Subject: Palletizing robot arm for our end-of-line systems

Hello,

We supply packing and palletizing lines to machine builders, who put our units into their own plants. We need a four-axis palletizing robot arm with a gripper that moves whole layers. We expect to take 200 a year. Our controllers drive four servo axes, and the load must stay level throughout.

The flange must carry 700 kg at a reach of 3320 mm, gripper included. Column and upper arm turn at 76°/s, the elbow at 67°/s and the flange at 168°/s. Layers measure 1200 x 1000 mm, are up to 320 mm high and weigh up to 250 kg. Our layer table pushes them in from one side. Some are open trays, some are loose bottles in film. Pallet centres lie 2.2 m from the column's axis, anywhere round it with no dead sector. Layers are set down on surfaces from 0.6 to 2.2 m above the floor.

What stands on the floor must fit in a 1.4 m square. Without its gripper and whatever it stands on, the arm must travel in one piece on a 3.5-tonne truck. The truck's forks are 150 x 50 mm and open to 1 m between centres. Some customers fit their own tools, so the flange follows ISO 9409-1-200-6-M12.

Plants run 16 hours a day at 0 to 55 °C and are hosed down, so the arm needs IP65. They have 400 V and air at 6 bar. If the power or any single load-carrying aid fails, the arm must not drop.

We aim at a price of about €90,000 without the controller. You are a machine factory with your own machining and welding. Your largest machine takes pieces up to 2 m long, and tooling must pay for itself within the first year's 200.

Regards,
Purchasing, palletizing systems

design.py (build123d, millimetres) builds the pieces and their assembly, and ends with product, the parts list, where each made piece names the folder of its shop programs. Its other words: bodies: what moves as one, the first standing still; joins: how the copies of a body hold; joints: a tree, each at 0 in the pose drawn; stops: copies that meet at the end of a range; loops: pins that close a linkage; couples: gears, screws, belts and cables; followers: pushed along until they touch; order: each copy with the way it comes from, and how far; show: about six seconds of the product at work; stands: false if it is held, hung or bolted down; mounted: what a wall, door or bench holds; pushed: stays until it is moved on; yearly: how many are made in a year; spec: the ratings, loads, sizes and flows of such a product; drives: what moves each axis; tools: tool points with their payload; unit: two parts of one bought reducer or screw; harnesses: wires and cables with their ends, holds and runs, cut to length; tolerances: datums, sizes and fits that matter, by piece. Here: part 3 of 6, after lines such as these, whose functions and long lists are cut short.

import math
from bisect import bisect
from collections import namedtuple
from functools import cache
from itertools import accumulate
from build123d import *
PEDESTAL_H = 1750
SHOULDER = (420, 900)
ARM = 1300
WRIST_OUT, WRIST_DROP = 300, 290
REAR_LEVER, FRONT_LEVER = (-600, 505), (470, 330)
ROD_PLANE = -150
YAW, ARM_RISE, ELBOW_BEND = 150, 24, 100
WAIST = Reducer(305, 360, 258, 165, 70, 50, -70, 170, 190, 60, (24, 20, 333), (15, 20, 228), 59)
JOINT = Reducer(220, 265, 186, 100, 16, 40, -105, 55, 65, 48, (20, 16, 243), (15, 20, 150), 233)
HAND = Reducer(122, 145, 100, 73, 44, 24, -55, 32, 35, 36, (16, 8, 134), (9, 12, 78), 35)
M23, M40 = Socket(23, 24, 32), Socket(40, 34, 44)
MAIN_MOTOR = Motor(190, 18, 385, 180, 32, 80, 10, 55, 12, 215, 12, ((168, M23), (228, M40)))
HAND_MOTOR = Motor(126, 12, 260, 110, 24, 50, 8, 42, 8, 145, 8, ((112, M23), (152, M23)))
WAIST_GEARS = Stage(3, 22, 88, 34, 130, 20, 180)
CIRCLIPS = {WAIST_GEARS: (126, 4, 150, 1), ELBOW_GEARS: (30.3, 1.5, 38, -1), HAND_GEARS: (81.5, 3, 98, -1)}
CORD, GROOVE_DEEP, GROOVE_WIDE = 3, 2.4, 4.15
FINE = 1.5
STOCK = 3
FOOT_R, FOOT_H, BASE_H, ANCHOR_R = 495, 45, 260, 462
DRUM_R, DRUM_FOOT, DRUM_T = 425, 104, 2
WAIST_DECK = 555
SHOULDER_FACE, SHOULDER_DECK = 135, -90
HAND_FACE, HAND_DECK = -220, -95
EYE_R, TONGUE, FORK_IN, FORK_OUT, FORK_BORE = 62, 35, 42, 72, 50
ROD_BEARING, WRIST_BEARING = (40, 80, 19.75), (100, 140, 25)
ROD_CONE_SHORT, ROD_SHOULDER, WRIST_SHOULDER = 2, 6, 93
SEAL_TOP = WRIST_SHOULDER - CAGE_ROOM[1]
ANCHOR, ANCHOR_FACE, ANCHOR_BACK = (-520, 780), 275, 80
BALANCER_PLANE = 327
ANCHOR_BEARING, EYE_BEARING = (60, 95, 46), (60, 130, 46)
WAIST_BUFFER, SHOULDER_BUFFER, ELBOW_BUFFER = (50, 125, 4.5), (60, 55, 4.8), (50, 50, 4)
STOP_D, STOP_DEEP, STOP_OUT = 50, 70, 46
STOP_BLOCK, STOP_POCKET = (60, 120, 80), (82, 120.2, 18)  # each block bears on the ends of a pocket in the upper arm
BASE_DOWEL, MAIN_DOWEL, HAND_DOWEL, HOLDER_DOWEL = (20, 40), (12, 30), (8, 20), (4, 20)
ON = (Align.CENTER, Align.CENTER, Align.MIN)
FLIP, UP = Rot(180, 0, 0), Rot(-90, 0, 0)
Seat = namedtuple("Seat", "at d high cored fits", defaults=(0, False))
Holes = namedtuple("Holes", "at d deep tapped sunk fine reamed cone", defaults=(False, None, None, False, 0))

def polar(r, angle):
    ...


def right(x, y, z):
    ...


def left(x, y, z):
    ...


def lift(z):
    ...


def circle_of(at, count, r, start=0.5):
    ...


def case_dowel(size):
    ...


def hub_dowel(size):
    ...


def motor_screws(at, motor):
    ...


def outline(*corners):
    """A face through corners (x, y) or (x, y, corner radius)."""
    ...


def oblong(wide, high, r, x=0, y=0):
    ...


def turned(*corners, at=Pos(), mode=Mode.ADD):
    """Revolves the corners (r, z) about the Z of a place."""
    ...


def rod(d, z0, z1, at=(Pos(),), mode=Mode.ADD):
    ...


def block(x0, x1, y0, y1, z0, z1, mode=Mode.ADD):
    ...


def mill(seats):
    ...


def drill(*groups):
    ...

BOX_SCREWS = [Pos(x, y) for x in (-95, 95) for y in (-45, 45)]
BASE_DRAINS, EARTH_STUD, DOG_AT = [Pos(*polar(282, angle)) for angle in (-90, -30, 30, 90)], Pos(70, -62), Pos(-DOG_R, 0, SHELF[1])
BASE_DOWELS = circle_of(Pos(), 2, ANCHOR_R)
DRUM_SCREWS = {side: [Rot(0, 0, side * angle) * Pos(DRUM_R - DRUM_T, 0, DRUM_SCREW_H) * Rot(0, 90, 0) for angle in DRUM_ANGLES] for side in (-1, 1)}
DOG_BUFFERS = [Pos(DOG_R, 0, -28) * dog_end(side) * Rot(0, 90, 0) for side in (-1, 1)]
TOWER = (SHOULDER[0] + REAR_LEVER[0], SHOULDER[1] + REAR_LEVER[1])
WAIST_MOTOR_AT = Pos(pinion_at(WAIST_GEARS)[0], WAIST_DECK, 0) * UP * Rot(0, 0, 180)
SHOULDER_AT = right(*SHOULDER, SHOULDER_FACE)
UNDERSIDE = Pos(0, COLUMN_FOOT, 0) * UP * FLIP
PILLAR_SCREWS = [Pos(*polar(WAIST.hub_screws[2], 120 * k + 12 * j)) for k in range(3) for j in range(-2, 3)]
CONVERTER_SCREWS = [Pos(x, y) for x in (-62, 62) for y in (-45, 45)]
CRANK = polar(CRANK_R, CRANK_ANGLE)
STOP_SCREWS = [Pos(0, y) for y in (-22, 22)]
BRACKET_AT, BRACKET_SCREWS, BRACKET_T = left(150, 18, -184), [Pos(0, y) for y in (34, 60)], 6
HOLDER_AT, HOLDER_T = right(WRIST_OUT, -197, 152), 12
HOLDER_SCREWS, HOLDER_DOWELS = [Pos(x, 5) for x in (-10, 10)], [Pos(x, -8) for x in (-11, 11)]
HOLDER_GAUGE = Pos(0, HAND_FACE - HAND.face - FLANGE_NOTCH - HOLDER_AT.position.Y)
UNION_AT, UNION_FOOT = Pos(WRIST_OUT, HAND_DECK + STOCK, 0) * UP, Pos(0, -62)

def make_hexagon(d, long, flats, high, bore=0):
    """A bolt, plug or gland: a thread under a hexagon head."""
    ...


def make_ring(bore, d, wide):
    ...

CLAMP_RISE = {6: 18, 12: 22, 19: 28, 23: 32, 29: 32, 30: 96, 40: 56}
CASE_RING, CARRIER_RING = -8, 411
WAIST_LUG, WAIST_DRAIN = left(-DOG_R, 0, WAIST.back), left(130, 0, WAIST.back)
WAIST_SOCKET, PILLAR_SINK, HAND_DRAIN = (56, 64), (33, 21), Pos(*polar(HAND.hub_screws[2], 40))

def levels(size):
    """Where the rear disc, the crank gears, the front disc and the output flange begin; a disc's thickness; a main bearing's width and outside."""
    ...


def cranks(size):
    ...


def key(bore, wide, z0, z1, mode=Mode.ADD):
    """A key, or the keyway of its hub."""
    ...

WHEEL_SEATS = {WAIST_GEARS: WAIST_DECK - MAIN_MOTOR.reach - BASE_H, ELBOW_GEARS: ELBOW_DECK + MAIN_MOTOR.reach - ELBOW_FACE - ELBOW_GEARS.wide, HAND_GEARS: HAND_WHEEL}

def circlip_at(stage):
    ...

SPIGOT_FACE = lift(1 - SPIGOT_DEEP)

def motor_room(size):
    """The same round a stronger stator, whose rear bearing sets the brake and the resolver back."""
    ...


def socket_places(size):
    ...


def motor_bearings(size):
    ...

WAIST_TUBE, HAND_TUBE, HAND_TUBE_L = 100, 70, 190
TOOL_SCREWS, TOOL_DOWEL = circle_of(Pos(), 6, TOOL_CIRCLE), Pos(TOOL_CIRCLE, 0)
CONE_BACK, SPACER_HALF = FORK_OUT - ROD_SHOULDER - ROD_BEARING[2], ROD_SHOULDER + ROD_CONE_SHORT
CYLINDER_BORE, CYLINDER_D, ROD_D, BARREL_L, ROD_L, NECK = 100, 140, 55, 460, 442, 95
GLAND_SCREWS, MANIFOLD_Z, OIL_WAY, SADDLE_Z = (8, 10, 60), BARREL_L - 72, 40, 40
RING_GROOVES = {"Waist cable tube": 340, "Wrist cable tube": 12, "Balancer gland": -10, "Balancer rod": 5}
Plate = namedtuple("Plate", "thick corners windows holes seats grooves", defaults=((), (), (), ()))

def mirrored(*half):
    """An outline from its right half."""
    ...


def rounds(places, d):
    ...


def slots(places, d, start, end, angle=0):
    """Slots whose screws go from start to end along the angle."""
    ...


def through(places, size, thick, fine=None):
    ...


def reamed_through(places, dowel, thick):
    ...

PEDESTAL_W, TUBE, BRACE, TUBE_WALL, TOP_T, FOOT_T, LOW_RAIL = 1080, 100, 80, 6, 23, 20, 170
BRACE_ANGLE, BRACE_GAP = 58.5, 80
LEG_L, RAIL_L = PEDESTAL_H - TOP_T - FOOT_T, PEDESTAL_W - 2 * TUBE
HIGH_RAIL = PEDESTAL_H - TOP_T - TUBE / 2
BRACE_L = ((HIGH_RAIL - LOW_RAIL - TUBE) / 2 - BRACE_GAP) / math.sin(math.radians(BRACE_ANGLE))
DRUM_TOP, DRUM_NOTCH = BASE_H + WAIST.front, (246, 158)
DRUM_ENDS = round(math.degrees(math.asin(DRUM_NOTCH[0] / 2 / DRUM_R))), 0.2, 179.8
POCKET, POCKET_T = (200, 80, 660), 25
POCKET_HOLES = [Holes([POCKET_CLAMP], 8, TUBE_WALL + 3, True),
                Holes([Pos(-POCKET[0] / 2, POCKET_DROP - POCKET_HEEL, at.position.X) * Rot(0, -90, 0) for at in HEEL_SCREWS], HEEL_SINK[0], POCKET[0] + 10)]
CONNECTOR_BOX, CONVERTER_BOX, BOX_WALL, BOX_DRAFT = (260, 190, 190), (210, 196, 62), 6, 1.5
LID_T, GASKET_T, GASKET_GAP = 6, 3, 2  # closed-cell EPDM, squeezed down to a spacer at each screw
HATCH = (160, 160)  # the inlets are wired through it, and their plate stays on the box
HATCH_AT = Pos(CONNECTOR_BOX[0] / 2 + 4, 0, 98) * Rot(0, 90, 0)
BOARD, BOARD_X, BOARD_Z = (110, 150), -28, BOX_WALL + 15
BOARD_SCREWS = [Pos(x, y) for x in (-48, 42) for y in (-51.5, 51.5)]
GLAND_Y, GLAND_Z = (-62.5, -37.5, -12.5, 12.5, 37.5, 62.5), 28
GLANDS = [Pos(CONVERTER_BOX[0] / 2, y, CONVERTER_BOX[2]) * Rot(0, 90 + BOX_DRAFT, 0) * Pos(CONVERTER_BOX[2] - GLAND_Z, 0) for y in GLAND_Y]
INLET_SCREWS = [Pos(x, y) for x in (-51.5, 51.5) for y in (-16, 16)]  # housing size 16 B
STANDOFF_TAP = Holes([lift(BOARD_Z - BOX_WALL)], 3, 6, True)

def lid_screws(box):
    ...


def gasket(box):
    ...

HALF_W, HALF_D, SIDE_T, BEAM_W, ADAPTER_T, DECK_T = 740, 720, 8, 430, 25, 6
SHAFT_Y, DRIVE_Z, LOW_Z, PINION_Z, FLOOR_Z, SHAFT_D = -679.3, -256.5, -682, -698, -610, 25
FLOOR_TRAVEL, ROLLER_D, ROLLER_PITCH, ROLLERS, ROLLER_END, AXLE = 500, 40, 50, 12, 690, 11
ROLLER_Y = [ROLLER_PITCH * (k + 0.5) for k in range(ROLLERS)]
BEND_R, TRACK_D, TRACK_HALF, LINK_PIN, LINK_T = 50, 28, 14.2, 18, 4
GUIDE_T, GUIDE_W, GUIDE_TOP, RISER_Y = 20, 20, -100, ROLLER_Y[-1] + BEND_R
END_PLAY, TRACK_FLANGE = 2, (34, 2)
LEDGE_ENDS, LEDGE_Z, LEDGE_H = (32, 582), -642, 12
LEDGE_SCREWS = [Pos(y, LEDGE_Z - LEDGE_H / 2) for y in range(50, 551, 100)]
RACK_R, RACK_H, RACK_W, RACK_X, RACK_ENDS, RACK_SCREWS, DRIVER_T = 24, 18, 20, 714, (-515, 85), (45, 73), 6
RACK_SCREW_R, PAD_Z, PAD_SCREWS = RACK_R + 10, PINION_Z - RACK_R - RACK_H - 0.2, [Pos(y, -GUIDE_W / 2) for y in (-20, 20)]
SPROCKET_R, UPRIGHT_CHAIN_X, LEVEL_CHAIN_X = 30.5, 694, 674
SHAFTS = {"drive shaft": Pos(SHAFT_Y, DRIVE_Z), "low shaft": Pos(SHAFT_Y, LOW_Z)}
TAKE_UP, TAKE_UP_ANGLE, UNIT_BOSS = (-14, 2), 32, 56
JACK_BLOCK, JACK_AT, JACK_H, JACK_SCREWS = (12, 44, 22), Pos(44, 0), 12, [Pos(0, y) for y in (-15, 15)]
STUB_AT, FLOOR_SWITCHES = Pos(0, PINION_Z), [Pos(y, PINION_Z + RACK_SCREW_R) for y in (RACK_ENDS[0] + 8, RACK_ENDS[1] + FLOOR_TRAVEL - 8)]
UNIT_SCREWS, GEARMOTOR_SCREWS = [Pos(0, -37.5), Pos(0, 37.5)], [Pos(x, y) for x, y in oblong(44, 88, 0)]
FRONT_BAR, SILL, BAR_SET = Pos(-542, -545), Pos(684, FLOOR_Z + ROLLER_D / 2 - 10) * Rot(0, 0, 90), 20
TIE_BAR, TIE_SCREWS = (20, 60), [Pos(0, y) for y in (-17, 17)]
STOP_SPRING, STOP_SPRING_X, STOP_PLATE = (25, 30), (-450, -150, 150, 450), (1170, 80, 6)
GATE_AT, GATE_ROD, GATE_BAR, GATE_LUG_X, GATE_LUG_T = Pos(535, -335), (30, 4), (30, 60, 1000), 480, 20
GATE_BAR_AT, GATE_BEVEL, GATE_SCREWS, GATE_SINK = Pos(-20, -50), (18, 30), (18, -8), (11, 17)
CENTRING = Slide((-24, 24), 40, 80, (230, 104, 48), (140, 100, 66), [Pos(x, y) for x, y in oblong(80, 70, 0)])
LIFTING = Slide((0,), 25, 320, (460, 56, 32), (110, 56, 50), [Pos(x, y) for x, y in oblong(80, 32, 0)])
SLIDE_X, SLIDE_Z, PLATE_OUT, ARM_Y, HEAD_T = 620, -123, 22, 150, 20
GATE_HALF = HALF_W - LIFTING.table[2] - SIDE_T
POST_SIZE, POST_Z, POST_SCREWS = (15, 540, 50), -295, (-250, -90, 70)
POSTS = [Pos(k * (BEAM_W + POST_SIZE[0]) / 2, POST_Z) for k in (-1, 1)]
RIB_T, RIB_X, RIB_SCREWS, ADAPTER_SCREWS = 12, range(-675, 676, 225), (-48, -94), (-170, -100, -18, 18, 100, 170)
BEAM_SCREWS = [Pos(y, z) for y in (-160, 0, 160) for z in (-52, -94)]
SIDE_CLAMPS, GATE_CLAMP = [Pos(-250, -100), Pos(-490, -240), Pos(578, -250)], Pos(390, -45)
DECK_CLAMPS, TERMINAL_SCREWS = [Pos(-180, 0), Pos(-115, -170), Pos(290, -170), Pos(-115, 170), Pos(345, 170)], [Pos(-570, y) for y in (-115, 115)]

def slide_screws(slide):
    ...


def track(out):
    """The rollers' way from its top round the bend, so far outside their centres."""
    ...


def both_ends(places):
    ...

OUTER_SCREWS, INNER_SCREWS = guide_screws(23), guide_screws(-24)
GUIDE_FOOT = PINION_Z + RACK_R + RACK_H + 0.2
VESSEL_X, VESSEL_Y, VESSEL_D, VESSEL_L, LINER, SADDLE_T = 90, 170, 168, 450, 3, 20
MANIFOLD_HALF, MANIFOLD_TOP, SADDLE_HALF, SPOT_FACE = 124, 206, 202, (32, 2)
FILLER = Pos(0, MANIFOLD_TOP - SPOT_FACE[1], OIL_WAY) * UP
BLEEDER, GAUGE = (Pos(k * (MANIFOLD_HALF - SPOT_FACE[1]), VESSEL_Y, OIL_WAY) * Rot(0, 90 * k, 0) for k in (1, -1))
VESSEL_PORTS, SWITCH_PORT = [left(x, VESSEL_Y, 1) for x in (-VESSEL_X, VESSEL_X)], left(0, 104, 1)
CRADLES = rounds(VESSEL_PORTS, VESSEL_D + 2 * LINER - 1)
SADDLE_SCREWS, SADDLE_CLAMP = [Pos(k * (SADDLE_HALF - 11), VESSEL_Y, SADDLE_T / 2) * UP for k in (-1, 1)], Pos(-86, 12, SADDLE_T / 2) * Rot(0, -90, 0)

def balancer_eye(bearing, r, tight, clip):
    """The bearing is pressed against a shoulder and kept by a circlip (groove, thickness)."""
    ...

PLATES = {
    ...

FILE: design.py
    "Converter lid": Plate(LID_T, oblong(*CONVERTER_BOX[:2], 14), rounds(lid_screws(CONVERTER_BOX), 5.5)),
    "Connector gasket": gasket(CONNECTOR_BOX),
    "Converter gasket": gasket(CONVERTER_BOX),
    "Hatch lid": Plate(LID_T, oblong(*HATCH, 14), rounds(lid_screws(HATCH), 5.5)),
    "Hatch gasket": gasket(HATCH),
    "Gauge holder": Plate(HOLDER_T, oblong(40, 104, 10, 0, -35), holes=[Holes([lift(HOLDER_T) * at for at in HOLDER_SCREWS], 6.6, HOLDER_T), through([HOLDER_GAUGE], 16, HOLDER_T, FINE), reamed_through(HOLDER_DOWELS, HOLDER_DOWEL, HOLDER_T)]),
    "Conduit bracket": Plate(BRACKET_T, mirrored((40, -16, 6), (40, 14, 6), (18, 14, 6), (18, 76, 8)), rounds(BRACKET_SCREWS, 9), [through([Pos()], 8, BRACKET_T)]),
    "Balancer eye": balancer_eye(EYE_BEARING, 86, 0.08, (134, 4)),
    "Anchor eye": balancer_eye(ANCHOR_BEARING, 72, 0.06, (98.5, 3)),
    "Balancer manifold": Plate(60, mirrored((92, -92, 90), (92, 80, 60), (MANIFOLD_HALF, 130, 30), (MANIFOLD_HALF, MANIFOLD_TOP, 12)), [(0, 0, 132)],
                               [Holes(VESSEL_PORTS, 27, 21, True, fine=2), Holes([FILLER, BLEEDER, GAUGE, SWITCH_PORT], 16, 15, True, fine=FINE), Holes([FILLER], 14, MANIFOLD_TOP - 68),
                                Holes([BLEEDER, GAUGE], 14, MANIFOLD_HALF), Holes(VESSEL_PORTS, 13, OIL_WAY), Holes([SWITCH_PORT], 8, OIL_WAY)],
                               [Seat(Pos(), CYLINDER_D, 60, 132), *[Seat(at, 56, 1) for at in VESSEL_PORTS], Seat(SWITCH_PORT, 34, 1), *[Seat(at, *SPOT_FACE) for at in (FILLER, BLEEDER, GAUGE)]]),
    "Balancer saddle": Plate(SADDLE_T, mirrored((86, -86, 84), (86, 50, 50), (SADDLE_HALF, 112, 20), (SADDLE_HALF, VESSEL_Y)), [(0, 0, CYLINDER_D), *CRADLES],
                             [Holes(SADDLE_SCREWS, 8, 18, True), Holes([SADDLE_CLAMP], 6, 8, True)]),
    "Saddle cap": Plate(SADDLE_T, mirrored((SADDLE_HALF, VESSEL_Y), (SADDLE_HALF, VESSEL_Y + 40), (SADDLE_HALF - 21, VESSEL_Y + 40), (SADDLE_HALF - 21, VESSEL_Y + 102, 60)), CRADLES,
                        [Holes([at * lift(40) for at in SADDLE_SCREWS], 9, 41)]),
    "Gripper adapter": Plate(ADAPTER_T, oblong(BEAM_W, BEAM_W - 2 * SIDE_T, 0), [(0, 0, 110)],
                             [Holes([lift(ADAPTER_T) * at for at in TOOL_SCREWS + [FLIP * HAND_DRAIN * FLIP]], 13.5, ADAPTER_T), reamed_through([TOOL_DOWEL], MAIN_DOWEL, ADAPTER_T),
                              Holes([at * FLIP for at in DECK_CLAMPS if abs(at.position.X) < BEAM_W / 2], 9, 4),
                              Holes([Pos(x, k * (BEAM_W / 2 - SIDE_T), ADAPTER_T / 2) * Rot(-90 * k, 0, 0) for k in (-1, 1) for x in ADAPTER_SCREWS], 6, 11, True)], [Seat(lift(ADAPTER_T - 8), 125, 8, 110, True)]),
    "Beam web": Plate(SIDE_T, mirrored((250, -150, 30), (310, -115, 30), (HALF_W, -115), (HALF_W, -ADAPTER_T), (BEAM_W / 2, -ADAPTER_T), (BEAM_W / 2, 0)),
                      [*[(x, z, 6.6) for x in RIB_X for z in RIB_SCREWS], *[(x, -ADAPTER_T / 2, 6.6) for x in ADAPTER_SCREWS]]),
    "Beam deck": Plate(DECK_T, oblong(2 * HALF_W, BEAM_W - 2 * SIDE_T, 0), [(0, 0, 270), oblong(200, 300, 30, -338), oblong(200, 300, 30, 338), oblong(200, 300, 30, 562)],
                       [through(DECK_CLAMPS + TERMINAL_SCREWS, 6, DECK_T)]),
    "Beam end": Plate(12, oblong(BEAM_W - 2 * SIDE_T, 84, 0, 0, -73), holes=[through(BEAM_SCREWS, 12, 12)]),
    "Beam rib": Plate(RIB_T, mirrored((BEAM_W / 2 - SIDE_T, -112), (BEAM_W / 2 - SIDE_T, -38), (187, -38), (187, -88, 12)),
                      holes=[Holes([Pos(k * (BEAM_W / 2 - SIDE_T), z, RIB_T / 2) * Rot(0, 90 * k, 0) for k in (-1, 1) for z in RIB_SCREWS], 6, 11, True)]),
    "Slide bridge": Plate(SIDE_T, oblong(CENTRING.body[0], BEAM_W, 8), holes=[through(slide_screws(CENTRING), 8, SIDE_T)]),
    "Gripper side": Plate(SIDE_T, mirrored((60, -764, 20), (110, -742, 20), (HALF_D, -742, 16), (HALF_D, -90, 30), (640, -20, 20), (620, 36, 24), (560, 36, 24), (540, -20, 20)),
                          [*[oblong(wide, 330, 50, y, -340) for wide, y in ((200, -360), (310, 0), (200, 360))], *rounds([SHAFTS["drive shaft"], STUB_AT], 36), *rounds(both_ends([Pos(590, 8)]), 22),
                           *rounds(BEAM_SCREWS, 13.5), *rounds([SILL * at for at in TIE_SCREWS] + [SHAFTS["drive shaft"] * at for at in GEARMOTOR_SCREWS] + [at * Pos(0, z) for at in POSTS for z in POST_SCREWS], 9),
                           *slots([FRONT_BAR * at for at in TIE_SCREWS], 9, -BAR_SET, BAR_SET), *rounds(both_ends(LEDGE_SCREWS), 6.6),
                           *slots([SHAFTS["low shaft"]], 32, *TAKE_UP, TAKE_UP_ANGLE), *slots([SHAFTS["low shaft"] * at for at in UNIT_SCREWS], 9, *TAKE_UP, TAKE_UP_ANGLE)],
                          [through([at * screw for at in (SHAFTS["drive shaft"], STUB_AT) for screw in UNIT_SCREWS] + [GATE_AT * Rot(0, 0, 90) * at for at in slide_screws(LIFTING)], 8, SIDE_T),
                           through(SIDE_CLAMPS + [GATE_CLAMP] + [SHAFTS["low shaft"] * Rot(0, 0, TAKE_UP_ANGLE) * JACK_AT * at for at in JACK_SCREWS], 6, SIDE_T),
                           through(both_ends(OUTER_SCREWS + INNER_SCREWS) + [Pos(0, PAD_Z) * at for at in PAD_SCREWS], 5, SIDE_T), through(FLOOR_SWITCHES, 12, SIDE_T, 1)]),
    # The outer guide's nib stops the shut curtain, and its foot the open one's rack. Its heel holds the upper rack on the pinion, 2 clear of the ledges.
    "Outer guide": Plate(GUIDE_T, [*track(TRACK_HALF), (ROLLER_Y[0] - TRACK_D / 2, FLOOR_Z - TRACK_HALF, 6), (ROLLER_Y[0] - TRACK_D / 2, FLOOR_Z + 10), (0.5, FLOOR_Z + 10), (0.5, GUIDE_FOOT, 2),
                                   (18, GUIDE_FOOT), (LEDGE_ENDS[0] - 2, GUIDE_FOOT + 3), (LEDGE_ENDS[0] - 2, LEDGE_Z), (RACK_ENDS[1] + FLOOR_TRAVEL, LEDGE_Z),
                                   (RACK_ENDS[1] + FLOOR_TRAVEL, -738), (650, -738), (650, -580, 6), (HALF_D - 1, -580), (HALF_D - 1, GUIDE_TOP)],
                         [(-SHAFT_Y, DRIVE_Z, 36), *rounds([Pos(-SHAFT_Y, DRIVE_Z) * at for at in GEARMOTOR_SCREWS], 16)],
                         [Holes([lift(GUIDE_T) * at for at in OUTER_SCREWS], 5.5, GUIDE_T), Holes([Pos(-SHAFT_Y, DRIVE_Z, GUIDE_T) * at for at in UNIT_SCREWS], 10, GUIDE_T)]),
    "Inner guide": Plate(GUIDE_T, [*track(-TRACK_HALF), (0.5, FLOOR_Z + TRACK_HALF), (0.5, FLOOR_Z + TRACK_HALF + GUIDE_W), *track(-TRACK_HALF - GUIDE_W)[::-1]], holes=[Holes([lift(GUIDE_T) * at for at in INNER_SCREWS], 5.5, GUIDE_T)]),
    "Rack pad": Plate(GUIDE_T, mirrored((40, -GUIDE_W), (40, -3), (28, 0)), holes=[Holes([lift(GUIDE_T) * at for at in PAD_SCREWS], 5.5, GUIDE_T)]),
    **{name: Plate(DRIVER_T, [(13, 12, 11), (87, 12, 11), (87, z - 10, 8), (33, z - 10, 8), (33, -12, 6), (13, -12, 11)], [(y, z, 6.6) for y in RACK_SCREWS],
                   [Holes([Pos(y, 0, DRIVER_T) for y in ROLLER_Y[:2]], LINK_PIN, DRIVER_T + 3, reamed=True)])
       for name, z in (("Front driver", PINION_Z - RACK_SCREW_R - FLOOR_Z), ("Rear driver", PINION_Z + RACK_SCREW_R - FLOOR_Z))},
    "Gate end": Plate(SIDE_T, oblong(*LIFTING.table[:2], 6), rounds(LIFTING.screws, 9)),
    "Gate lug": Plate(GATE_LUG_T, [(-5, -80), (18, -80, 6), (25, -16, 10), (25, 25, 6), (-25, 25, 6), (-25, -20, 3), (-5, -20)], [(0, 0, GATE_ROD[0] + 0.2)],
                      [Holes([GATE_BAR_AT * Pos(GATE_BAR[0] / 2, z, GATE_LUG_T / 2) * Rot(0, -90, 0) for z in GATE_SCREWS], 6, 14, True)]),
    "Stop plate": Plate(STOP_PLATE[2], oblong(*STOP_PLATE[:2], 8, 0, 10), holes=[Holes([Pos(x, 0, STOP_PLATE[2]) for x in STOP_SPRING_X], 6.6, STOP_PLATE[2], cone=13.6)]),
    "Centring head": Plate(HEAD_T, oblong(110, 340, 4), holes=[Holes([lift(HEAD_T) * at for at in CENTRING.screws], 9, HEAD_T)]),
    "Centring arm": Plate(SIDE_T, [(-45, 0), (-45, -18, 16), (PLATE_OUT, -58, 20), (PLATE_OUT, -360), (55, -360, 10), (55, 0)]),
    "Centring plate": Plate(DECK_T, oblong(980, 110, 16)),
}
# Plates that a hand meets and that are too long to tumble are chamfered on both faces
EDGE_BREAK, CHAMFERED = 0.4, ("Pedestal top", "Saddle cap", "Beam web", "Beam deck", "Gripper side", "Stop plate")


@cache
def plate_face(name):
    plate = PLATES[name]
    with BuildSketch() as sketch:
        if isinstance(plate.corners, list):
            add(outline(*plate.corners))
        else:
            Circle(plate.corners / 2)
        for window in plate.windows:
            if isinstance(window, list):
                add(outline(*window), mode=Mode.SUBTRACT)
            else:
                with Locations(window[:2]):
                    Circle(window[2] / 2, mode=Mode.SUBTRACT)
    return sketch.face()


def hand_rims(face):
    """The outline, and the windows that a hand goes into."""
    return [wire for wire in face.wires() if wire.length > 300]


def break_edges(part):
    chamfer([edge for face in part.faces().filter_by(Plane.XY) for rim in hand_rims(face) for edge in rim.edges()], EDGE_BREAK)


@cache
def make_plate(name):
    face = plate_face(name)
    with BuildPart() as plate:
        extrude(face, PLATES[name].thick)
        if name in CHAMFERED:
            break_edges(plate)
        mill([*PLATES[name].seats, *PLATES[name].grooves])
        drill(*PLATES[name].holes)
    return plate.part


@cache
def make_tube(wide, high, long):
    with BuildPart() as tube:
        with BuildSketch():
            RectangleRounded(wide, high, 2 * TUBE_WALL)
            RectangleRounded(wide - 2 * TUBE_WALL, high - 2 * TUBE_WALL, TUBE_WALL, mode=Mode.SUBTRACT)
        extrude(amount=long / 2, both=True)
    return tube.part


def make_fork_pocket():
    with BuildPart() as pocket:
        add(make_tube(*POCKET))
        break_edges(pocket)
        drill(*POCKET_HOLES)
    return pocket.part


@cache
def make_pedestal_brace():
    with BuildPart() as brace:
        add(make_tube(BRACE, BRACE, BRACE_L + 200))
        split(bisect_by=Plane(lift(-BRACE_L / 2) * Rot(0, BRACE_ANGLE, 0)))
        split(bisect_by=Plane(lift(BRACE_L / 2) * Rot(0, BRACE_ANGLE - 90, 0)), keep=Keep.BOTTOM)
    return brace.part


def make_drum(side):
    with BuildPart() as drum:
        for start, z0, z1 in ((DRUM_ENDS[0], 0, DRUM_NOTCH[1]), (DRUM_ENDS[1], DRUM_NOTCH[1], DRUM_TOP - DRUM_FOOT)):
            wall = Plane.XZ * outline((DRUM_R - DRUM_T, z0), (DRUM_R, z0), (DRUM_R, z1), (DRUM_R - DRUM_T, z1))
            revolve(Rot(0, 0, side * start) * wall, Axis((0, 0, 0), (0, 0, side)), DRUM_ENDS[2] - start)
        rod(7, -1, DRUM_T + 1, [lift(-DRUM_FOOT) * at for at in DRUM_SCREWS[side]], Mode.SUBTRACT)
    return drum.part


@cache
def box_casting(box):
    long, wide, deep = box
    with BuildPart() as shell:
        with BuildSketch(Plane.XY.offset(deep)):
            RectangleRounded(long, wide, 14)
        extrude(amount=-deep, taper=BOX_DRAFT)
        with BuildSketch(Plane.XY.offset(deep)):
            Rectangle(long - 2 * BOX_WALL, wide - 2 * BOX_WALL)
            with GridLocations(long, wide, 2, 2):
                RectangleRounded(40, 40, 8, mode=Mode.SUBTRACT)
        extrude(amount=BOX_WALL - deep, taper=BOX_DRAFT, mode=Mode.SUBTRACT)
        extrude(shell.faces().sort_by(Axis.Z)[-1], 2)
        if box == CONNECTOR_BOX:
            extrude(HATCH_AT * lift(2) * outline(*oblong(*HATCH, 14)), -24)
            extrude(HATCH_AT * lift(2) * outline(*gasket(HATCH).windows[-1]), -24, mode=Mode.SUBTRACT)
    return shell.part


BOX_HOLES = {CONNECTOR_BOX: [Holes([lift(BOX_WALL) * at for at in BOX_SCREWS + [EARTH_STUD]], 9, BOX_WALL), Holes([HATCH_AT * at for at in lid_screws(HATCH)], 5, 15, True)],
             CONVERTER_BOX: [Holes([lift(BOX_WALL) * at for at in CONVERTER_SCREWS], 6.6, BOX_WALL), through([Pos(BOARD_X, 0) * at for at in BOARD_SCREWS], 3, BOX_WALL), Holes(GLANDS, 16, BOX_WALL + 4, True, fine=FINE)]}
BOX_WAY = Seat(left(0, 0, BOX_WALL + 1), 110, BOX_WALL + 1)


def lid_taps(box):
    return Holes([lift(box[2]) * at for at in lid_screws(box)], 5, 15, True)

def make_box(box):
    with BuildPart() as shell:
        add(box_casting(box))
        split(bisect_by=Plane.XY.offset(box[2]), keep=Keep.BOTTOM)
        drill(lid_taps(box), *BOX_HOLES[box])
        if box == CONNECTOR_BOX:
            mill([BOX_WAY])
            split(bisect_by=Plane(HATCH_AT), keep=Keep.BOTTOM)
    return shell.part


ENTRY = Pos(0, -30)


def make_box_grommet():
    with BuildPart() as grommet:
        turned((0, 0), (BOX_WAY.d / 2 + 1, 0), (BOX_WAY.d / 2 + 1, BOX_WALL), (62, BOX_WALL), (60, 14, 3), (0, 14))
        rod(30, 0, 14, [ENTRY], Mode.SUBTRACT)
    return grommet.part


def make_earth_stud():
    with BuildPart() as post:
        add(make_hexagon(8, 18, 17, 8))
        rod(8, 8, 22)
    return post.part


def make_standoff():
    with BuildPart() as standoff:
        add(make_hexagon(3, 5, 5.5, BOARD_Z - BOX_WALL))
        drill(STANDOFF_TAP)
    return standoff.part


def make_converter_board():
    with BuildPart() as board:
        with BuildSketch():
            Rectangle(*BOARD)
            with Locations(*BOARD_SCREWS):
                Circle(1.6, mode=Mode.SUBTRACT)
            with Locations(*[(BOARD[0] / 2 - 4.7, y + peg) for y in GLAND_Y for peg in ((-2.35, 2.35) if y in GLAND_Y[1:-1] else (0,))]):
                Circle(1.5, mode=Mode.SUBTRACT)
        extrude(amount=1.6)
    return board.part


BUFFERS = [Pos(0, way * STOP_BLOCK[1] / 2, STOP_BLOCK[2] - SHOULDER_BUFFER[0] / 2) * Rot(-90 * way, 0, 0) for way in (-1, 1)]
STOP_HOLES = [Holes([lift(STOP_BLOCK[2]) * at for at in STOP_SCREWS], 17.5, STOP_BLOCK[2], sunk=(26, STOP_BLOCK[2] / 2)), Holes(BUFFERS, 10, 17, True)]


@cache
def make_stop_block():
    with BuildPart() as stop:
        Box(*STOP_BLOCK, align=ON)
        drill(*STOP_HOLES)
    return stop.part


GAS_PORT = Holes([lift(VESSEL_L)], 16, 12)


@cache
def make_accumulator():
    with BuildPart() as vessel:
        turned((7, -20), (13.5, -20), (13.5, 0), (26, 0), (26, 16), (VESSEL_D / 2, 26, 20), (VESSEL_D / 2, VESSEL_L, 36), (0, VESSEL_L), (0, VESSEL_L - 20), (72, VESSEL_L - 20, 24), (72, 44, 14), (7, 36))
        drill(GAS_PORT)
    return vessel.part


@cache
def make_valve_cap():
    with BuildPart() as cap:
        turned((0, -10), (8, -10), (8, 0), (36, 0), (33, 26, 8), (0, 26))
    return cap.part


def make_pressure_gauge():
    with BuildPart() as gauge:
        turned((0, -12), (8, -12), (8, 0), (12, 0), (12, 14), (31, 14, 3), (31, 42, 2), (27, 42), (27, 39), (0, 39))
    return gauge.part


def make_test_coupling():
    """Its check valve opens only under a hose's nut; drawn with its cap on."""
    with BuildPart() as coupling:
        add(make_hexagon(16, 12, 24, 9))
        turned((0, 9), (8, 9), (8, 16), (10, 16), (10, 37, 2), (0, 37))
    return coupling.part


def make_pressure_switch():
    with BuildPart() as switch:
        add(make_hexagon(16, 12, 27, 12))
        turned((0, 12), (13, 12), (13, 52, 3), (6, 52), (6, 62), (0, 62))
    return switch.part


# Slip ring with an air passage on top of A4's cable tube, from the wrist's deck
TUBE_END = HAND_FACE - HAND.face + HAND_TUBE_L - HAND_DECK - STOCK
UNION_R, UNION_PLUGS = 46, 116
UNION_TAP = Holes([Pos(-HAND_TUBE / 2 - 8, 0, TUBE_END - 12) * Rot(0, -90, 0)], 6, 9, True)


def make_union_rotor():
    with BuildPart() as rotor:
        turned((HAND_TUBE / 2 + 1, 6), (43, 6), (43, TUBE_END + 6), (25, TUBE_END + 6), (25, 50), (30, 50), (30, 60), (25, 60), (25, 128), (0, 128), (0, TUBE_END), (HAND_TUBE / 2, TUBE_END), (HAND_TUBE / 2, 7))
        drill(UNION_TAP)
    return rotor.part


def make_union_stator():
    with BuildPart() as stator:
        turned((25.05, TUBE_END + 8), (UNION_R, TUBE_END + 8), (UNION_R, 140, 6), (0, 140), (0, 129), (25.05, 129), (25.05, 60.1), (30.05, 60.1), (30.05, 49.9), (25.05, 49.9))
        block(-42, 42, -UNION_R - 2, -26, UNION_PLUGS - 16, UNION_PLUGS + 16)
        block(-10, 10, -UNION_R - 2, 1 - UNION_R, 0, 60)  # the torque arm
        block(-10, 10, UNION_FOOT.position.Y - 9, 1 - UNION_R, 0, 3)
        rod(6.6, 0, 3, [UNION_FOOT], Mode.SUBTRACT)
    return stator.part


def make_round_inlet():
    with BuildPart() as inlet:
        add(make_hexagon(20, 12, 26, 6))
        rod(M23.d, 6, 24)
        add(lift(12) * make_ring(M23.d - 8, M23.d - 4, 12), mode=Mode.SUBTRACT)
    return inlet.part


def make_motor_inlet():
    with BuildPart() as inlet:
        extrude(outline(*oblong(114, 46, 5)), 5)
        rod(4.5, 0, 5, INLET_SCREWS, Mode.SUBTRACT)
        extrude(outline(*oblong(94, 44, 6)), 30)
        extrude(outline(*oblong(82, 36, 3)), -8)
        extrude(lift(30) * outline(*oblong(84, 36, 3)), -18, mode=Mode.SUBTRACT)
    return inlet.part


# Gripper pieces
SHAFT_ENDS = {"Drive shaft": (-905, 775), "Low shaft": (-775, 775), "Pinion shaft": (664, 814)}
SHAFT_KEYS, KEY = {"Drive shaft": (-840, -684, 684), "Low shaft": (-684, 684), "Pinion shaft": (703,)}, (70, 8, 7)
KEY_FLOOR = SHAFT_D / 2 - 4
# Set screws: size, length, and where they sit along the hub, with the hub's radius
GRUBS = {"Sprocket": (6, 8, 15, 22.5), "Rack pinion": (6, 8, 18, 21), "Gearmotor output": (6, 8, 152, 22.5), "Bearing insert": (5, 5, 20, 17.5), "Twin bearing insert": (5, 5, 60, 17.5)}


def grub_tap(hub):
    size, _, z, r = GRUBS[hub]
    return Holes([Pos(0, r, z) * UP], size, r - 11, True)


@cache
def make_shaft_key():
    with BuildPart() as feather:
        with BuildSketch(Plane((KEY_FLOOR, 0, 0), (0, 0, 1), (1, 0, 0))):
            SlotOverall(*KEY[:2])
        extrude(amount=KEY[2])
    return feather.part


@cache
def make_shaft(name):
    with BuildPart() as shaft:
        rod(SHAFT_D, *SHAFT_ENDS[name])
        add([lift(z) * make_shaft_key() for z in SHAFT_KEYS[name]], mode=Mode.SUBTRACT)
    return shaft.part


def keyed_bore(hub, z0, z1):
    rod(SHAFT_D + 0.03, z0, z1, mode=Mode.SUBTRACT)
    key(SHAFT_D, KEY[1], z0, z1, Mode.SUBTRACT)
    drill(grub_tap(hub))


@cache
def make_sprocket():
    with BuildPart() as sprocket:
        turned((0, -3.6), (SPROCKET_R + 2, -3.6), (SPROCKET_R + 2, 3.6), (22.5, 3.6), (22.5, 24.4), (0, 24.4))
        rod(8.6, -4, 4, circle_of(Pos(), 15, SPROCKET_R), Mode.SUBTRACT)
        keyed_bore("Sprocket", -4, 25)
    return sprocket.part


@cache
def make_chain(span):
    with BuildPart() as chain:
        with BuildSketch():
            SlotCenterToCenter(span, 2 * SPROCKET_R + 11)
            SlotCenterToCenter(span, 2 * SPROCKET_R - 11, mode=Mode.SUBTRACT)
        extrude(amount=8, both=True)
        with BuildSketch():
            SlotCenterToCenter(span, 2 * SPROCKET_R + 4.1)
            with GridLocations(12.7, 2 * SPROCKET_R, int(span / 12.7), 2):
                Rectangle(4.2, 12)
        extrude(amount=3.7, both=True, mode=Mode.SUBTRACT)
    return chain.part


@cache
def make_rack_pinion():
    with BuildPart() as pinion:
        rod(2 * RACK_R - 0.4, -10, 10)
        rod(42, 10, 25)
        keyed_bore("Rack pinion", -10, 25)
    return pinion.part


RACK_TAPS = Holes([Pos(x, RACK_SCREW_R, RACK_W / 2) for x in RACK_SCREWS], 6, RACK_W, True)


@cache
def make_rack():
    with BuildPart() as rack:
        block(*RACK_ENDS, RACK_R, RACK_R + RACK_H, -RACK_W / 2, RACK_W / 2)
        drill(RACK_TAPS)
    return rack.part


def axle_hexagon(flats, z0, z1, mode=Mode.ADD):
    extrude(lift(z0) * outline(*[polar(flats / math.sqrt(3), 60 * k) for k in range(6)]), z1 - z0, mode=mode)


@cache
def make_roller():
    with BuildPart() as roller:
        rod(ROLLER_D, 9 - ROLLER_END, ROLLER_END - 9)
        rod(17, 0.1 - ROLLER_END, ROLLER_END - 0.1)
        axle_hexagon(AXLE, -ROLLER_END - 18, ROLLER_END + 18)
    return roller.part


@cache
def make_hollow_pin():
    """It takes a roller's axle, and is pressed into its plate."""
    seat, plate, face, end = LINK_PIN / 2 + 0.045, RACK_X - DRIVER_T, HALF_W - GUIDE_T - END_PLAY, HALF_W - 2 * END_PLAY
    rim, back = TRACK_FLANGE[0] / 2, face - TRACK_FLANGE[1]
    with BuildPart() as pin:
        turned((0, ROLLER_END), (LINK_PIN / 2 - 0.5, ROLLER_END), (LINK_PIN / 2, ROLLER_END + 0.5), (LINK_PIN / 2, plate), (seat, plate + 0.5), (seat, back), (rim, back), (rim, face),
               (TRACK_D / 2, face), (TRACK_D / 2, end), (0, end))
        axle_hexagon(AXLE + 0.1, ROLLER_END, HALF_W, Mode.SUBTRACT)
    return pin.part


@cache
def make_curtain_link():
    """A cranked link from its eye to its own pin."""
    z = RACK_X - DRIVER_T - LINK_T - 0.2
    step = LINK_T + 0.2
    with BuildPart() as link:
        extrude(Plane.XZ * outline((-12, z), (23, z), (29, z + step), (62, z + step), (62, z + step + LINK_T), (27, z + step + LINK_T), (21, z + LINK_T), (-12, z + LINK_T)), 12, both=True)
        with BuildSketch(Plane.XY.offset(z)):
            SlotCenterPoint((ROLLER_PITCH / 2, 0), (ROLLER_PITCH, 0), 23)
        extrude(amount=step + LINK_T, mode=Mode.INTERSECT)
        rod(LINK_PIN + 0.1, z, z + LINK_T, mode=Mode.SUBTRACT)
        rod(LINK_PIN - 1, z, HALF_W, [Pos(ROLLER_PITCH, 0)], Mode.SUBTRACT)
        add(Pos(ROLLER_PITCH, 0) * make_hollow_pin())
    return link.part


def oval_flange(grown):
    return outline((0, -54 - 1.8 * grown, 10 + grown), (-36 - 1.2 * grown, 0, 29 + grown), (0, 54 + 1.8 * grown, 10 + grown), (36 + 1.2 * grown, 0, 29 + grown))


@cache
def make_bearing_unit(insert):
    long = GRUBS[insert][2] - 4
    with BuildPart() as unit:
        extrude(oval_flange(0), 8)
        rod(UNIT_BOSS, 0, long)
        rod(35.1, 0, long, mode=Mode.SUBTRACT)
        rod(41.1, 2.9, long - 2.9, mode=Mode.SUBTRACT)
        rod(10, 0, 8, UNIT_SCREWS, Mode.SUBTRACT)
    return unit.part


@cache
def make_bearing_insert(name):
    long = GRUBS[name][2] + 4
    with BuildPart() as insert:
        rod(35, 2, long)
        rod(41, 3, long - 11)
        rod(SHAFT_D + 0.02, 0, long, mode=Mode.SUBTRACT)
        drill(grub_tap(name))
    return insert.part


def make_bearing_cover():
    with BuildPart() as cover:
        extrude(oval_flange(3), 40)
        chamfer(cover.edges().group_by(Axis.Z)[-1], 5)
        extrude(oval_flange(0), 34, mode=Mode.SUBTRACT)
    return cover.part


GEARMOTOR_TAPS = Holes([FLIP * at for at in GEARMOTOR_SCREWS], 8, 14, True)


@cache
def make_gearmotor():
    """Flange-mounted, with the motor hanging under its gearbox."""
    with BuildPart() as case:
        extrude(outline(*oblong(80, 112, 12)), 14)
        rod(76, 0, 50)
        extrude(lift(40) * outline(*oblong(110, 170, 22, 0, -30)), 105)
        hanging = Pos(0, -115, 92) * Rot(90, 0, 0)
        rod(76, 0, 50, [hanging])
        extrude(hanging * lift(50) * outline(*oblong(140, 140, 30)), 150)
        turned((0, 200), (38, 200), (36, 232, 6), (0, 232), at=hanging)
        for z in (56, 127):
            extrude(lift(z) * (outline(*oblong(120, 168, 0, 0, -26)) - outline(*oblong(106, 166, 20, 0, -30))), 2, dir=(0, 0, 1), mode=Mode.SUBTRACT)
        for z in (74, 186):
            extrude(hanging * lift(z) * (outline(*oblong(150, 150, 0)) - outline(*oblong(136, 136, 28))), 2, dir=(0, -1, 0), mode=Mode.SUBTRACT)
        with Locations(*[hanging * Rot(0, 0, 45 + 90 * k) * Pos(86, 0, 131) for k in range(4)]):
            Box(24, 22, 96, mode=Mode.SUBTRACT)
        rod(10, 44, 206, circle_of(hanging, 4, 76))
        for z in (72, 108):  # the gearbox's ribs, its feet, and the ribs of its neck
            extrude(lift(z) * outline(*oblong(116, 176, 25, 0, -30)), 5)
        rod(14, -58, 58, [Pos(0, y, z) * Rot(0, 90, 0) for y in (22, -82) for z in (48, 137)])
        for angle in (0, 90):
            extrude(hanging * Rot(0, 0, angle) * outline(*oblong(100, 8, 2)), 50)
        rod(45.1, 0, 150, mode=Mode.SUBTRACT)
        rod(84, 69.9, 115.1, mode=Mode.SUBTRACT)
        drill(GEARMOTOR_TAPS)
    return case.part


@cache
def make_gearmotor_output():
    with BuildPart() as output:
        rod(45, 38, 159)
        rod(80, 70, 115)
        keyed_bore("Gearmotor output", 30, 160)
    return output.part


TIE_HOLES = [Holes([side(0, 0, way * HALF_W) * at for side, way in ((left, -1), (right, 1)) for at in TIE_SCREWS], 8, 20, True)]
SPRING_SEATS = Holes([Pos(TIE_BAR[0] / 2, 0, x) * Rot(0, 90, 0) for x in STOP_SPRING_X], 6, 12, True)
SPRING_TAP = Holes([lift(STOP_SPRING[1])], 6, 8, True)


@cache
def make_tie_bar():
    with BuildPart() as bar:
        Box(*TIE_BAR, 2 * HALF_W)
        drill(*TIE_HOLES)
    return bar.part


def make_front_bar():
    with BuildPart() as bar:
        add(make_tie_bar())
        drill(SPRING_SEATS)
    return bar.part


def make_stop_spring():
    d, long = STOP_SPRING
    with BuildPart() as spring:
        turned((0, -10), (3, -10), (3, 0), (d / 2, 0), (d / 2, long), (0, long))
        drill(SPRING_TAP)
    return spring.part


def make_clamp_lever():
    with BuildPart() as lever:
        turned((0, -25), (4, -25), (4, 0), (8, 0), (10, 12), (10, 30, 4), (0, 30))
        extrude(Plane.YZ * outline((0, 16), (0, 27), (-76, 46, 3), (-80, 37, 3)), 6, both=True)
    return lever.part


LEDGE_HOLES = [Holes([lift(GUIDE_T) * at for at in LEDGE_SCREWS], 6, GUIDE_T + 2, True)]


@cache
def make_guide_ledge():
    with BuildPart() as ledge:
        block(*LEDGE_ENDS, LEDGE_Z - LEDGE_H, LEDGE_Z, 0, GUIDE_T)
        drill(*LEDGE_HOLES)
    return ledge.part


JACK_SCREW = Pos(JACK_BLOCK[0] / 2, 0, JACK_H) * Rot(0, 90, 0)
JACK_HOLES = [Holes([lift(JACK_BLOCK[2]) * at for at in JACK_SCREWS], 6.6, JACK_BLOCK[2]), Holes([JACK_SCREW], 6, JACK_BLOCK[0] + 2, True)]


@cache
def make_jack_block():
    with BuildPart() as jack:
        Box(*JACK_BLOCK, align=ON)
        drill(*JACK_HOLES)
    return jack.part


POST_HOLES = [Holes([Pos(0, z, POST_SIZE[2] / 2) for z in POST_SCREWS], 8, 20, True)]


@cache
def make_side_post():
    with BuildPart() as post:
        Box(*POST_SIZE)
        drill(*POST_HOLES)
    return post.part


GATE_HOLES = Holes([Pos(-GATE_BAR[0] / 2, z, k * GATE_LUG_X) * Rot(0, -90, 0) for k in (-1, 1) for z in GATE_SCREWS], 6.6, GATE_BAR[0], sunk=GATE_SINK)


def make_gate_bar():
    (thick, high, long), (lead, angle) = GATE_BAR, GATE_BEVEL
    with BuildPart() as bar:
        Box(thick, high, long)
        extrude(Pos(-thick / 2, -high / 2) * outline((0, 0), (lead, 0), (0, lead / math.tan(math.radians(angle)))), long / 2, both=True, mode=Mode.SUBTRACT)
        drill(GATE_HOLES)
    return bar.part


def make_gate_rod():
    d, wall = GATE_ROD
    with BuildPart() as tube:
        rod(d, -GATE_HALF, GATE_HALF)
        rod(d - 2 * wall, -GATE_HALF, GATE_HALF, mode=Mode.SUBTRACT)
    return tube.part


def table_taps(slide):
    return Holes([lift(slide.table[2]) * at for at in slide.screws], 8, 14, True)


def slide_bores(slide):
    return [Pos(0, y, slide.body[2] / 2) * Rot(0, 90, 0) for y in slide.bores]


def make_air_slide(size):
    (long, wide, high), reach = size.body, 50 + size.stroke / 2
    with BuildPart() as slide:
        Box(long, wide, high, align=ON)
        Box(long, wide + 36, 12, align=ON)
        rod(9, 0, 12, slide_screws(size), Mode.SUBTRACT)
        rod(size.bore + 0.1, -reach, reach, slide_bores(size), Mode.SUBTRACT)
        for y in size.bores:
            block(-reach, reach, y - 5.05, y + 5.05, high / 2, high, Mode.SUBTRACT)
    return slide.part


def make_air_slide_table(size):
    (long, wide, top), high = size.table, size.body[2]
    with BuildPart() as table:
        block(-long / 2, long / 2, -wide / 2, wide / 2, high + 0.05, top)
        for y in size.bores:
            block(-40, 40, y - 5, y + 5, high / 2, high + 1)
        rod(size.bore, -50, 50, slide_bores(size))
        drill(table_taps(size))
    return table.part


@cache
def make_proximity_switch():
    with BuildPart() as switch:
        add(make_hexagon(12, SIDE_T + 2, 17, 4))
        rod(12, 4, 36)
    return switch.part


def make_valve_terminal():
    with BuildPart() as terminal:
        extrude(outline(*oblong(150, 200, 10)), 70)
        block(-30, 30, -130, 130, 0, 10)
        with Locations(*[(0, y, 78) for y in (-60, -20, 20, 60)]):
            Box(110, 28, 16)
        rod(6.6, 0, 10, [Pos(0, -115), Pos(0, 115)], Mode.SUBTRACT)
    return terminal.part


# Where the links stand
BASE = lift(PEDESTAL_H)
TURNTABLE = BASE * Rot(0, 0, YAW)
COLUMN = TURNTABLE * Rot(90, 0, 0)
UPPER = COLUMN * Pos(*SHOULDER) * Rot(0, 0, ARM_RISE)
FORE = UPPER * Pos(ARM, 0) * Rot(0, 0, -ELBOW_BEND)
ELBOW = UPPER * Pos(ARM, 0) * Rot(0, 0, -ARM_RISE)
WRIST = FORE * Pos(ARM, 0) * Rot(0, 0, ELBOW_BEND - ARM_RISE)
REAR = COLUMN * Pos(*TOWER, ROD_PLANE) * Rot(0, 0, ARM_RISE)
FRONT = ELBOW * Pos(*FRONT_LEVER, ROD_PLANE) * Rot(0, 0, ARM_RISE - ELBOW_BEND)
PULL = (COLUMN.inverse() * UPPER * Pos(*CRANK)).position - Vector(*ANCHOR)
BALANCER = COLUMN * Pos(*ANCHOR, BALANCER_PLANE) * Rot(0, 0, math.degrees(math.atan2(PULL.Y, PULL.X)))
GRIPPER = Pos((WRIST * Pos(WRIST_OUT, -WRIST_DROP)).position)
ALONG_X = Rot(0, 90, 0)
SUNK_RING = GROOVE_DEEP - CORD / 2

# Assembly, in the fitter's order. Each piece comes in along the Z of its place.
PLACES, SOCKETS, HOLDS, HUBS, CONES, BODIES, JOINS, JOINTS, STEPS = {}, {}, {}, {}, {}, {"base": []}, [], [], [[]]


def point(at, *offset):
    return [round(v, 3) for v in (at * Pos(*offset)).position]


def way(at, x=0, y=0, z=1):
    return [round(v, 6) for v in ((at * Pos(x, y, z)).position - at.position).normalized()]


def aimed(at, target):
    """The place, turned about its Z until its X points at the target."""
    x, y, _ = (at.inverse() * target).position
    return at * Rot(0, 0, math.degrees(math.atan2(y, x)))


def place(link, piece, *places):
    first = len(PLACES.setdefault(piece, [])) + 1
    PLACES[piece] += places
    names = [f"{piece}-{k}" for k in range(first, first + len(places))]
    BODIES.setdefault(link, []).extend(names)
    return names


def put(names, at, travel, then=None):
    step = {"put": names}
    if STEPS[-1]:
        step.update({"path": [[abs(travel) * v for v in way(at, z=travel)], then]} if then else {"from": way(at, z=travel), "travel": abs(travel)})
    STEPS[-1].append(step)


def join(how, first, *others):
    JOINS.extend([first, other, how] for other in others)


def fit(link, piece, at, travel, **joins):
    (name,) = place(link, piece, at)
    put([name], at, travel)
    for how, others in joins.items():
        join(how, name, *([others] if isinstance(others, str) else others))
    return name


def screws(link, size, long, places, kind="Screw", then=None, locked=False):
    put(place(link, f"{kind} M{size}x{long}" + ", thread lock" * locked, *places), places[0], long + 2, then)


def o_ring(link, bore, at, travel, cord=CORD):
    fit(link, f"O-ring {bore}x{cord}", at, travel)


def dowel(link, size, at, into, kind="Diamond pin"):
    fit(link, f"{kind} {size[0]}x{size[1]}", at * lift(-size[1] / 2), size[1], press=into)


def lid_gasket(link, name, box, at):
    fit(link, f"{name} gasket", at, 20)
    put(place(link, "Lid spacer", *[at * screw for screw in lid_screws(box)]), at, 10)


def sealed_screws(link, size, long, places):
    put(place(link, f"Bonded seal M{size}", *places), places[0], 10)
    screws(link, size, long, [at * lift(1) for at in places])


def bench():
    STEPS.append([])


def mount(group, at, travel):
    steps = STEPS.pop()
    STEPS[-1].append({"group": group, "steps": steps})
    put(["@" + group], at, travel)


def hinge(name, on, moves, at, **more):
    JOINTS.append({"name": name, "type": "hinge", "on": on, "moves": moves, "at": point(at), "axis": way(at), **more})


def reducer(kind, size, at, case, output, gear):
    rear, _, front, flange, _, wide, _ = levels(size)
    rings = [at * lift(rear - 1 - wide), at * lift(flange)]
    unit = [*place(case[0], f"{kind} reducer case", case[1]), *place(output, f"{kind} reducer carrier", at), *place(output, f"{kind} cycloid disc", at * lift(rear), at * lift(front)),
            *place(output, f"{kind} crankshaft", *[at * crank for crank in cranks(size)]), *place(case[0], f"{kind} main bearing outer ring", *rings),
            *place(output, f"{kind} main bearing inner ring", *rings), *place(case[0], f"{kind} output seal", at * lift(size.front - 10), *[at * left(0, 0, size.back + 10)] * (size is WAIST)), *gear]
    bench()
    put(unit, at, 0)
    o_ring(case[0], 2 * size.body - 5, at * lift(CASE_RING), size.back - 10)


def servo(axis, kind, size, link, at, sockets, stage=None):
    _, _, _, brake, resolver = motor_room(size)
    rotor, shaft = f"{axis} rotor", aimed(at, stage[2]) if stage else at
    bench()
    unit = [*place(link, f"{kind} motor housing", at), *place(rotor, f"{kind} motor rotor", shaft), *place(link, f"{kind} motor stator", at), *place(link, f"{kind} motor brake", at * lift(brake)),
            *place(link, f"{kind} motor resolver", at * lift(resolver)), *place(link, f"{kind} motor bearing", *[at * seat for seat in motor_bearings(size)])]
    if stage:
        unit += place(link, f"{kind} motor shaft seal", at * SPIGOT_FACE)
    for use, socket, (_, plug_size) in zip(("resolver", "power"), socket_places(size), size.sockets):
        unit += place(link, f"{kind} motor {use} socket", at * socket * Rot(0, 0, sockets))
        SOCKETS[f"{axis} {use}"] = unit[-1], f"M{plug_size.d} 8", at * socket * Rot(0, 0, sockets) * Pos(plug_size.reach, 0, plug_size.rise) * ALONG_X
    put(unit, at, 0)
    o_ring(link, size.spigot + 1, at * lift(0.6), -size.reach - 5, 2)
    put(place(rotor, "Wrist motor key" if size is HAND_MOTOR else "Main motor key", shaft), shaft * ALONG_X, 20)
    if stage:
        fit(rotor, stage[0], shaft * lift(-size.reach), -size.reach)
        fit(rotor, f"Washer M{size.tip}", shaft * left(0, 0, -size.reach), 10)
        screws(rotor, size.tip, 25 if size is MAIN_MOTOR else 16, [shaft * left(0, 0, -size.reach - size.tip / 4)], locked=True)
    else:  # the reducer's input gear is screwed to the shaft, and ends free between the crank gears
        gear = shaft * left(0, 0, SHOULDER_DECK - SHOULDER_FACE)
        fit(rotor, "Shoulder input gear", gear, size.reach)
        fit(rotor, "Bonded seal M12", gear * lift(levels(JOINT)[2] - 2), 10)
        screws(rotor, size.tip, 150, [gear * lift(levels(JOINT)[2] - 0.5)], locked=True)
    mount(f"{axis} motor", at, size.reach + (25 if stage else 170))
    screws(link, size.screw, 25 if size is HAND_MOTOR else 35, motor_screws(at * lift(size.thick), size))
    hinge(f"{axis} motor", link, rotor, at * lift(size.long / 2))


def wheel_place(seat, motor, stage):
    return aimed(seat, motor) * Rot(0, 0, 180 / stage.wheel)


def gear_wheel(link, kind, stage, at, shaft):
    fit(link, f"{kind} wheel", at * lift(WHEEL_SEATS[stage]), 70 * CIRCLIPS[stage][3], press=shaft)
    fit(link, f"Circlip {stage.bore}", at * circlip_at(stage), 30, snap=shaft)


def bearing_pair(kind, size, shoulder, seal, at, housing, inner):
    cones = []
    for side in (at, at * FLIP):
        if kind == "Wrist":
            fit(housing[0], "Wrist inner seal", side * left(0, 0, SEAL_TOP), -60, press=housing[1])
        cup, cone = place(housing[0], f"{kind} bearing cup", side * lift(shoulder)) + place(inner, f"{kind} bearing cone", side * lift(shoulder))
        put([cup, cone], side, 50)
        join("press", cup, housing[1])
        cones.append(cone)
        if kind == "Wrist":
            fit(inner, "Wrist bearing shim", side * lift(shoulder + size[2]), 20)
        fit(housing[0], f"{kind} seal", side * lift(seal), 20, press=housing[1])
        if kind == "Rod" and side is at:
            fit(inner, "Cone spacer", at, -60)
    return cones


def rod_bearings(at, housing, link):
    CONES.setdefault(link, []).append(bearing_pair("Rod", ROD_BEARING, ROD_SHOULDER, TONGUE - 8, at, housing, link))


def levelling_rod(link, piece, at):
    """The screw clamps cones, spacer and sleeve against the pin's shoulder. The spacer is ground to suit and sets the preload; the sleeve floats in the far cheek, so the fork is not bent."""
    (name,) = place(link, piece, at)
    put([name], at * UP, 400)
    for end, cones in zip((at, at * Pos(ARM, 0)), CONES[link]):
        pin = fit(link, "Rod pin", end * lift(-FORK_OUT), -160, press=[name, *cones])
        fit(link, "Seal sleeve", end * lift(FORK_OUT - CONE_BACK), 60, press=pin)
        fit(link, "Rod pin cap", end * lift(FORK_OUT + 1), 10)
        screws(link, 12, 30, [end * lift(FORK_OUT + 7)], locked=True)


def stop_pins(link, casting, places):
    for at in places:
        fit(link, "Stop pin", at, STOP_DEEP + 5, press=casting)


def clamp(hold, link, bore, at, turn=0, travel=10, then=None):
    at = at * Rot(0, 0, turn)
    (name,) = place(link, f"Hose clamp {bore}", at)
    put([name], at, travel, then)
    HOLDS[hold] = {"by": name, "at": point(at, 0, 0, CLAMP_RISE[bore]), "along": way(at, 1, 0, 0)}


# Pedestal, MIG-welded
SIDES, LEG_AT = [Rot(0, 0, 90 * k) for k in range(4)], (PEDESTAL_W - TUBE) / 2
feet = place("base", "Pedestal foot", *[side * Pos(LEG_AT, LEG_AT) for side in SIDES])
put(feet, BASE, 0)
legs = [fit("base", "Pedestal leg", side * Pos(LEG_AT, LEG_AT, FOOT_T + LEG_L / 2), 50, weld=foot) for side, foot in zip(SIDES, feet)]
for k, side in enumerate(SIDES):
    wall = side * Pos(0, LEG_AT, (LOW_RAIL + HIGH_RAIL) / 2) * Rot(-90, 0, 180)
    for half in (Pos(), Rot(0, 0, 180)):
        (rail,) = place("base", "Pedestal rail", wall * half * Pos(0, (HIGH_RAIL - LOW_RAIL) / 2) * ALONG_X)
        put([rail], wall, 120)
        join("weld", rail, legs[k], legs[(k + 1) % 4])
        for hand in (Pos(), Rot(0, 180, 0)):
            root = wall * half * hand * Pos(-RAIL_L / 2, BRACE_GAP)
            (brace,) = place("base", "Pedestal brace", root * Rot(0, 0, BRACE_ANGLE - 90) * UP * lift(BRACE_L / 2))
            put([brace], wall, 120)
            join("weld", brace, rail, legs[k if (wall.inverse() * root).position.X < 0 else (k + 1) % 4])
fit("base", "Pedestal top", BASE * lift(-TOP_T), 50, weld=legs + [f"Pedestal rail-{k}" for k in (1, 3, 5, 7)])

for kind, at in zip(("Dowel", "Diamond pin"), BASE_DOWELS):
    dowel("base", BASE_DOWEL, BASE * at * Rot(0, 0, 90), "Pedestal top-1", kind)

# Base and A1
seat = TURNTABLE * lift(BASE_H)
wheel = wheel_place(seat, COLUMN * WAIST_MOTOR_AT, WAIST_GEARS)
reducer("Waist", WAIST, seat, ("base", BASE * lift(BASE_H)), "column", place("A1 input", "Waist centre gear", wheel))
o_ring("column", CARRIER_RING, seat * lift(WAIST.face - SUNK_RING), 100)
fit("column", "Oil plug", seat * WAIST_DRAIN, 15)
gear_wheel("A1 input", "Waist", WAIST_GEARS, wheel, "Waist centre gear-1")
bench()
fit("column", "Column", COLUMN, 0)
dowel("column", MAIN_DOWEL, COLUMN * UNDERSIDE * hub_dowel(WAIST), "Column-1")
dowel("column", MAIN_DOWEL, COLUMN * SHOULDER_AT * case_dowel(JOINT), "Column-1")
mount("column", BASE, 100)
screws("column", 20, 280, [seat * left(0, 0, WAIST.back + PILLAR_SINK[1]) * at for at in PILLAR_SCREWS])
bench()
fit("column", "Waist cable tube", TURNTABLE * left(0, 0, WAIST_DECK), 0, press="Column-1")
o_ring("column", WAIST_TUBE - 5, TURNTABLE * lift(WAIST_DECK - RING_GROOVES["Waist cable tube"]), -40)
mount("A1 tube", BASE, 380)
# The pin under the carrier pushes the dog to the far end of its slot, so that A1 has more than a turn between its stops
bench()
fit("column", "Waist stop pin", seat * WAIST_LUG, 0, press="Waist reducer carrier-1")
fit("column", "Waist stop buffer", seat * WAIST_LUG, -100, press="Waist stop pin-1")
mount("A1 stop", seat * WAIST_LUG, 300)
bench()
fit("base", "Base", BASE, 0)
bench()
fit("stop dog", "Stop dog", BASE * DOG_AT, 0)
for at in DOG_BUFFERS:
    fit("stop dog", "Waist crash buffer", BASE * DOG_AT * at, 16)
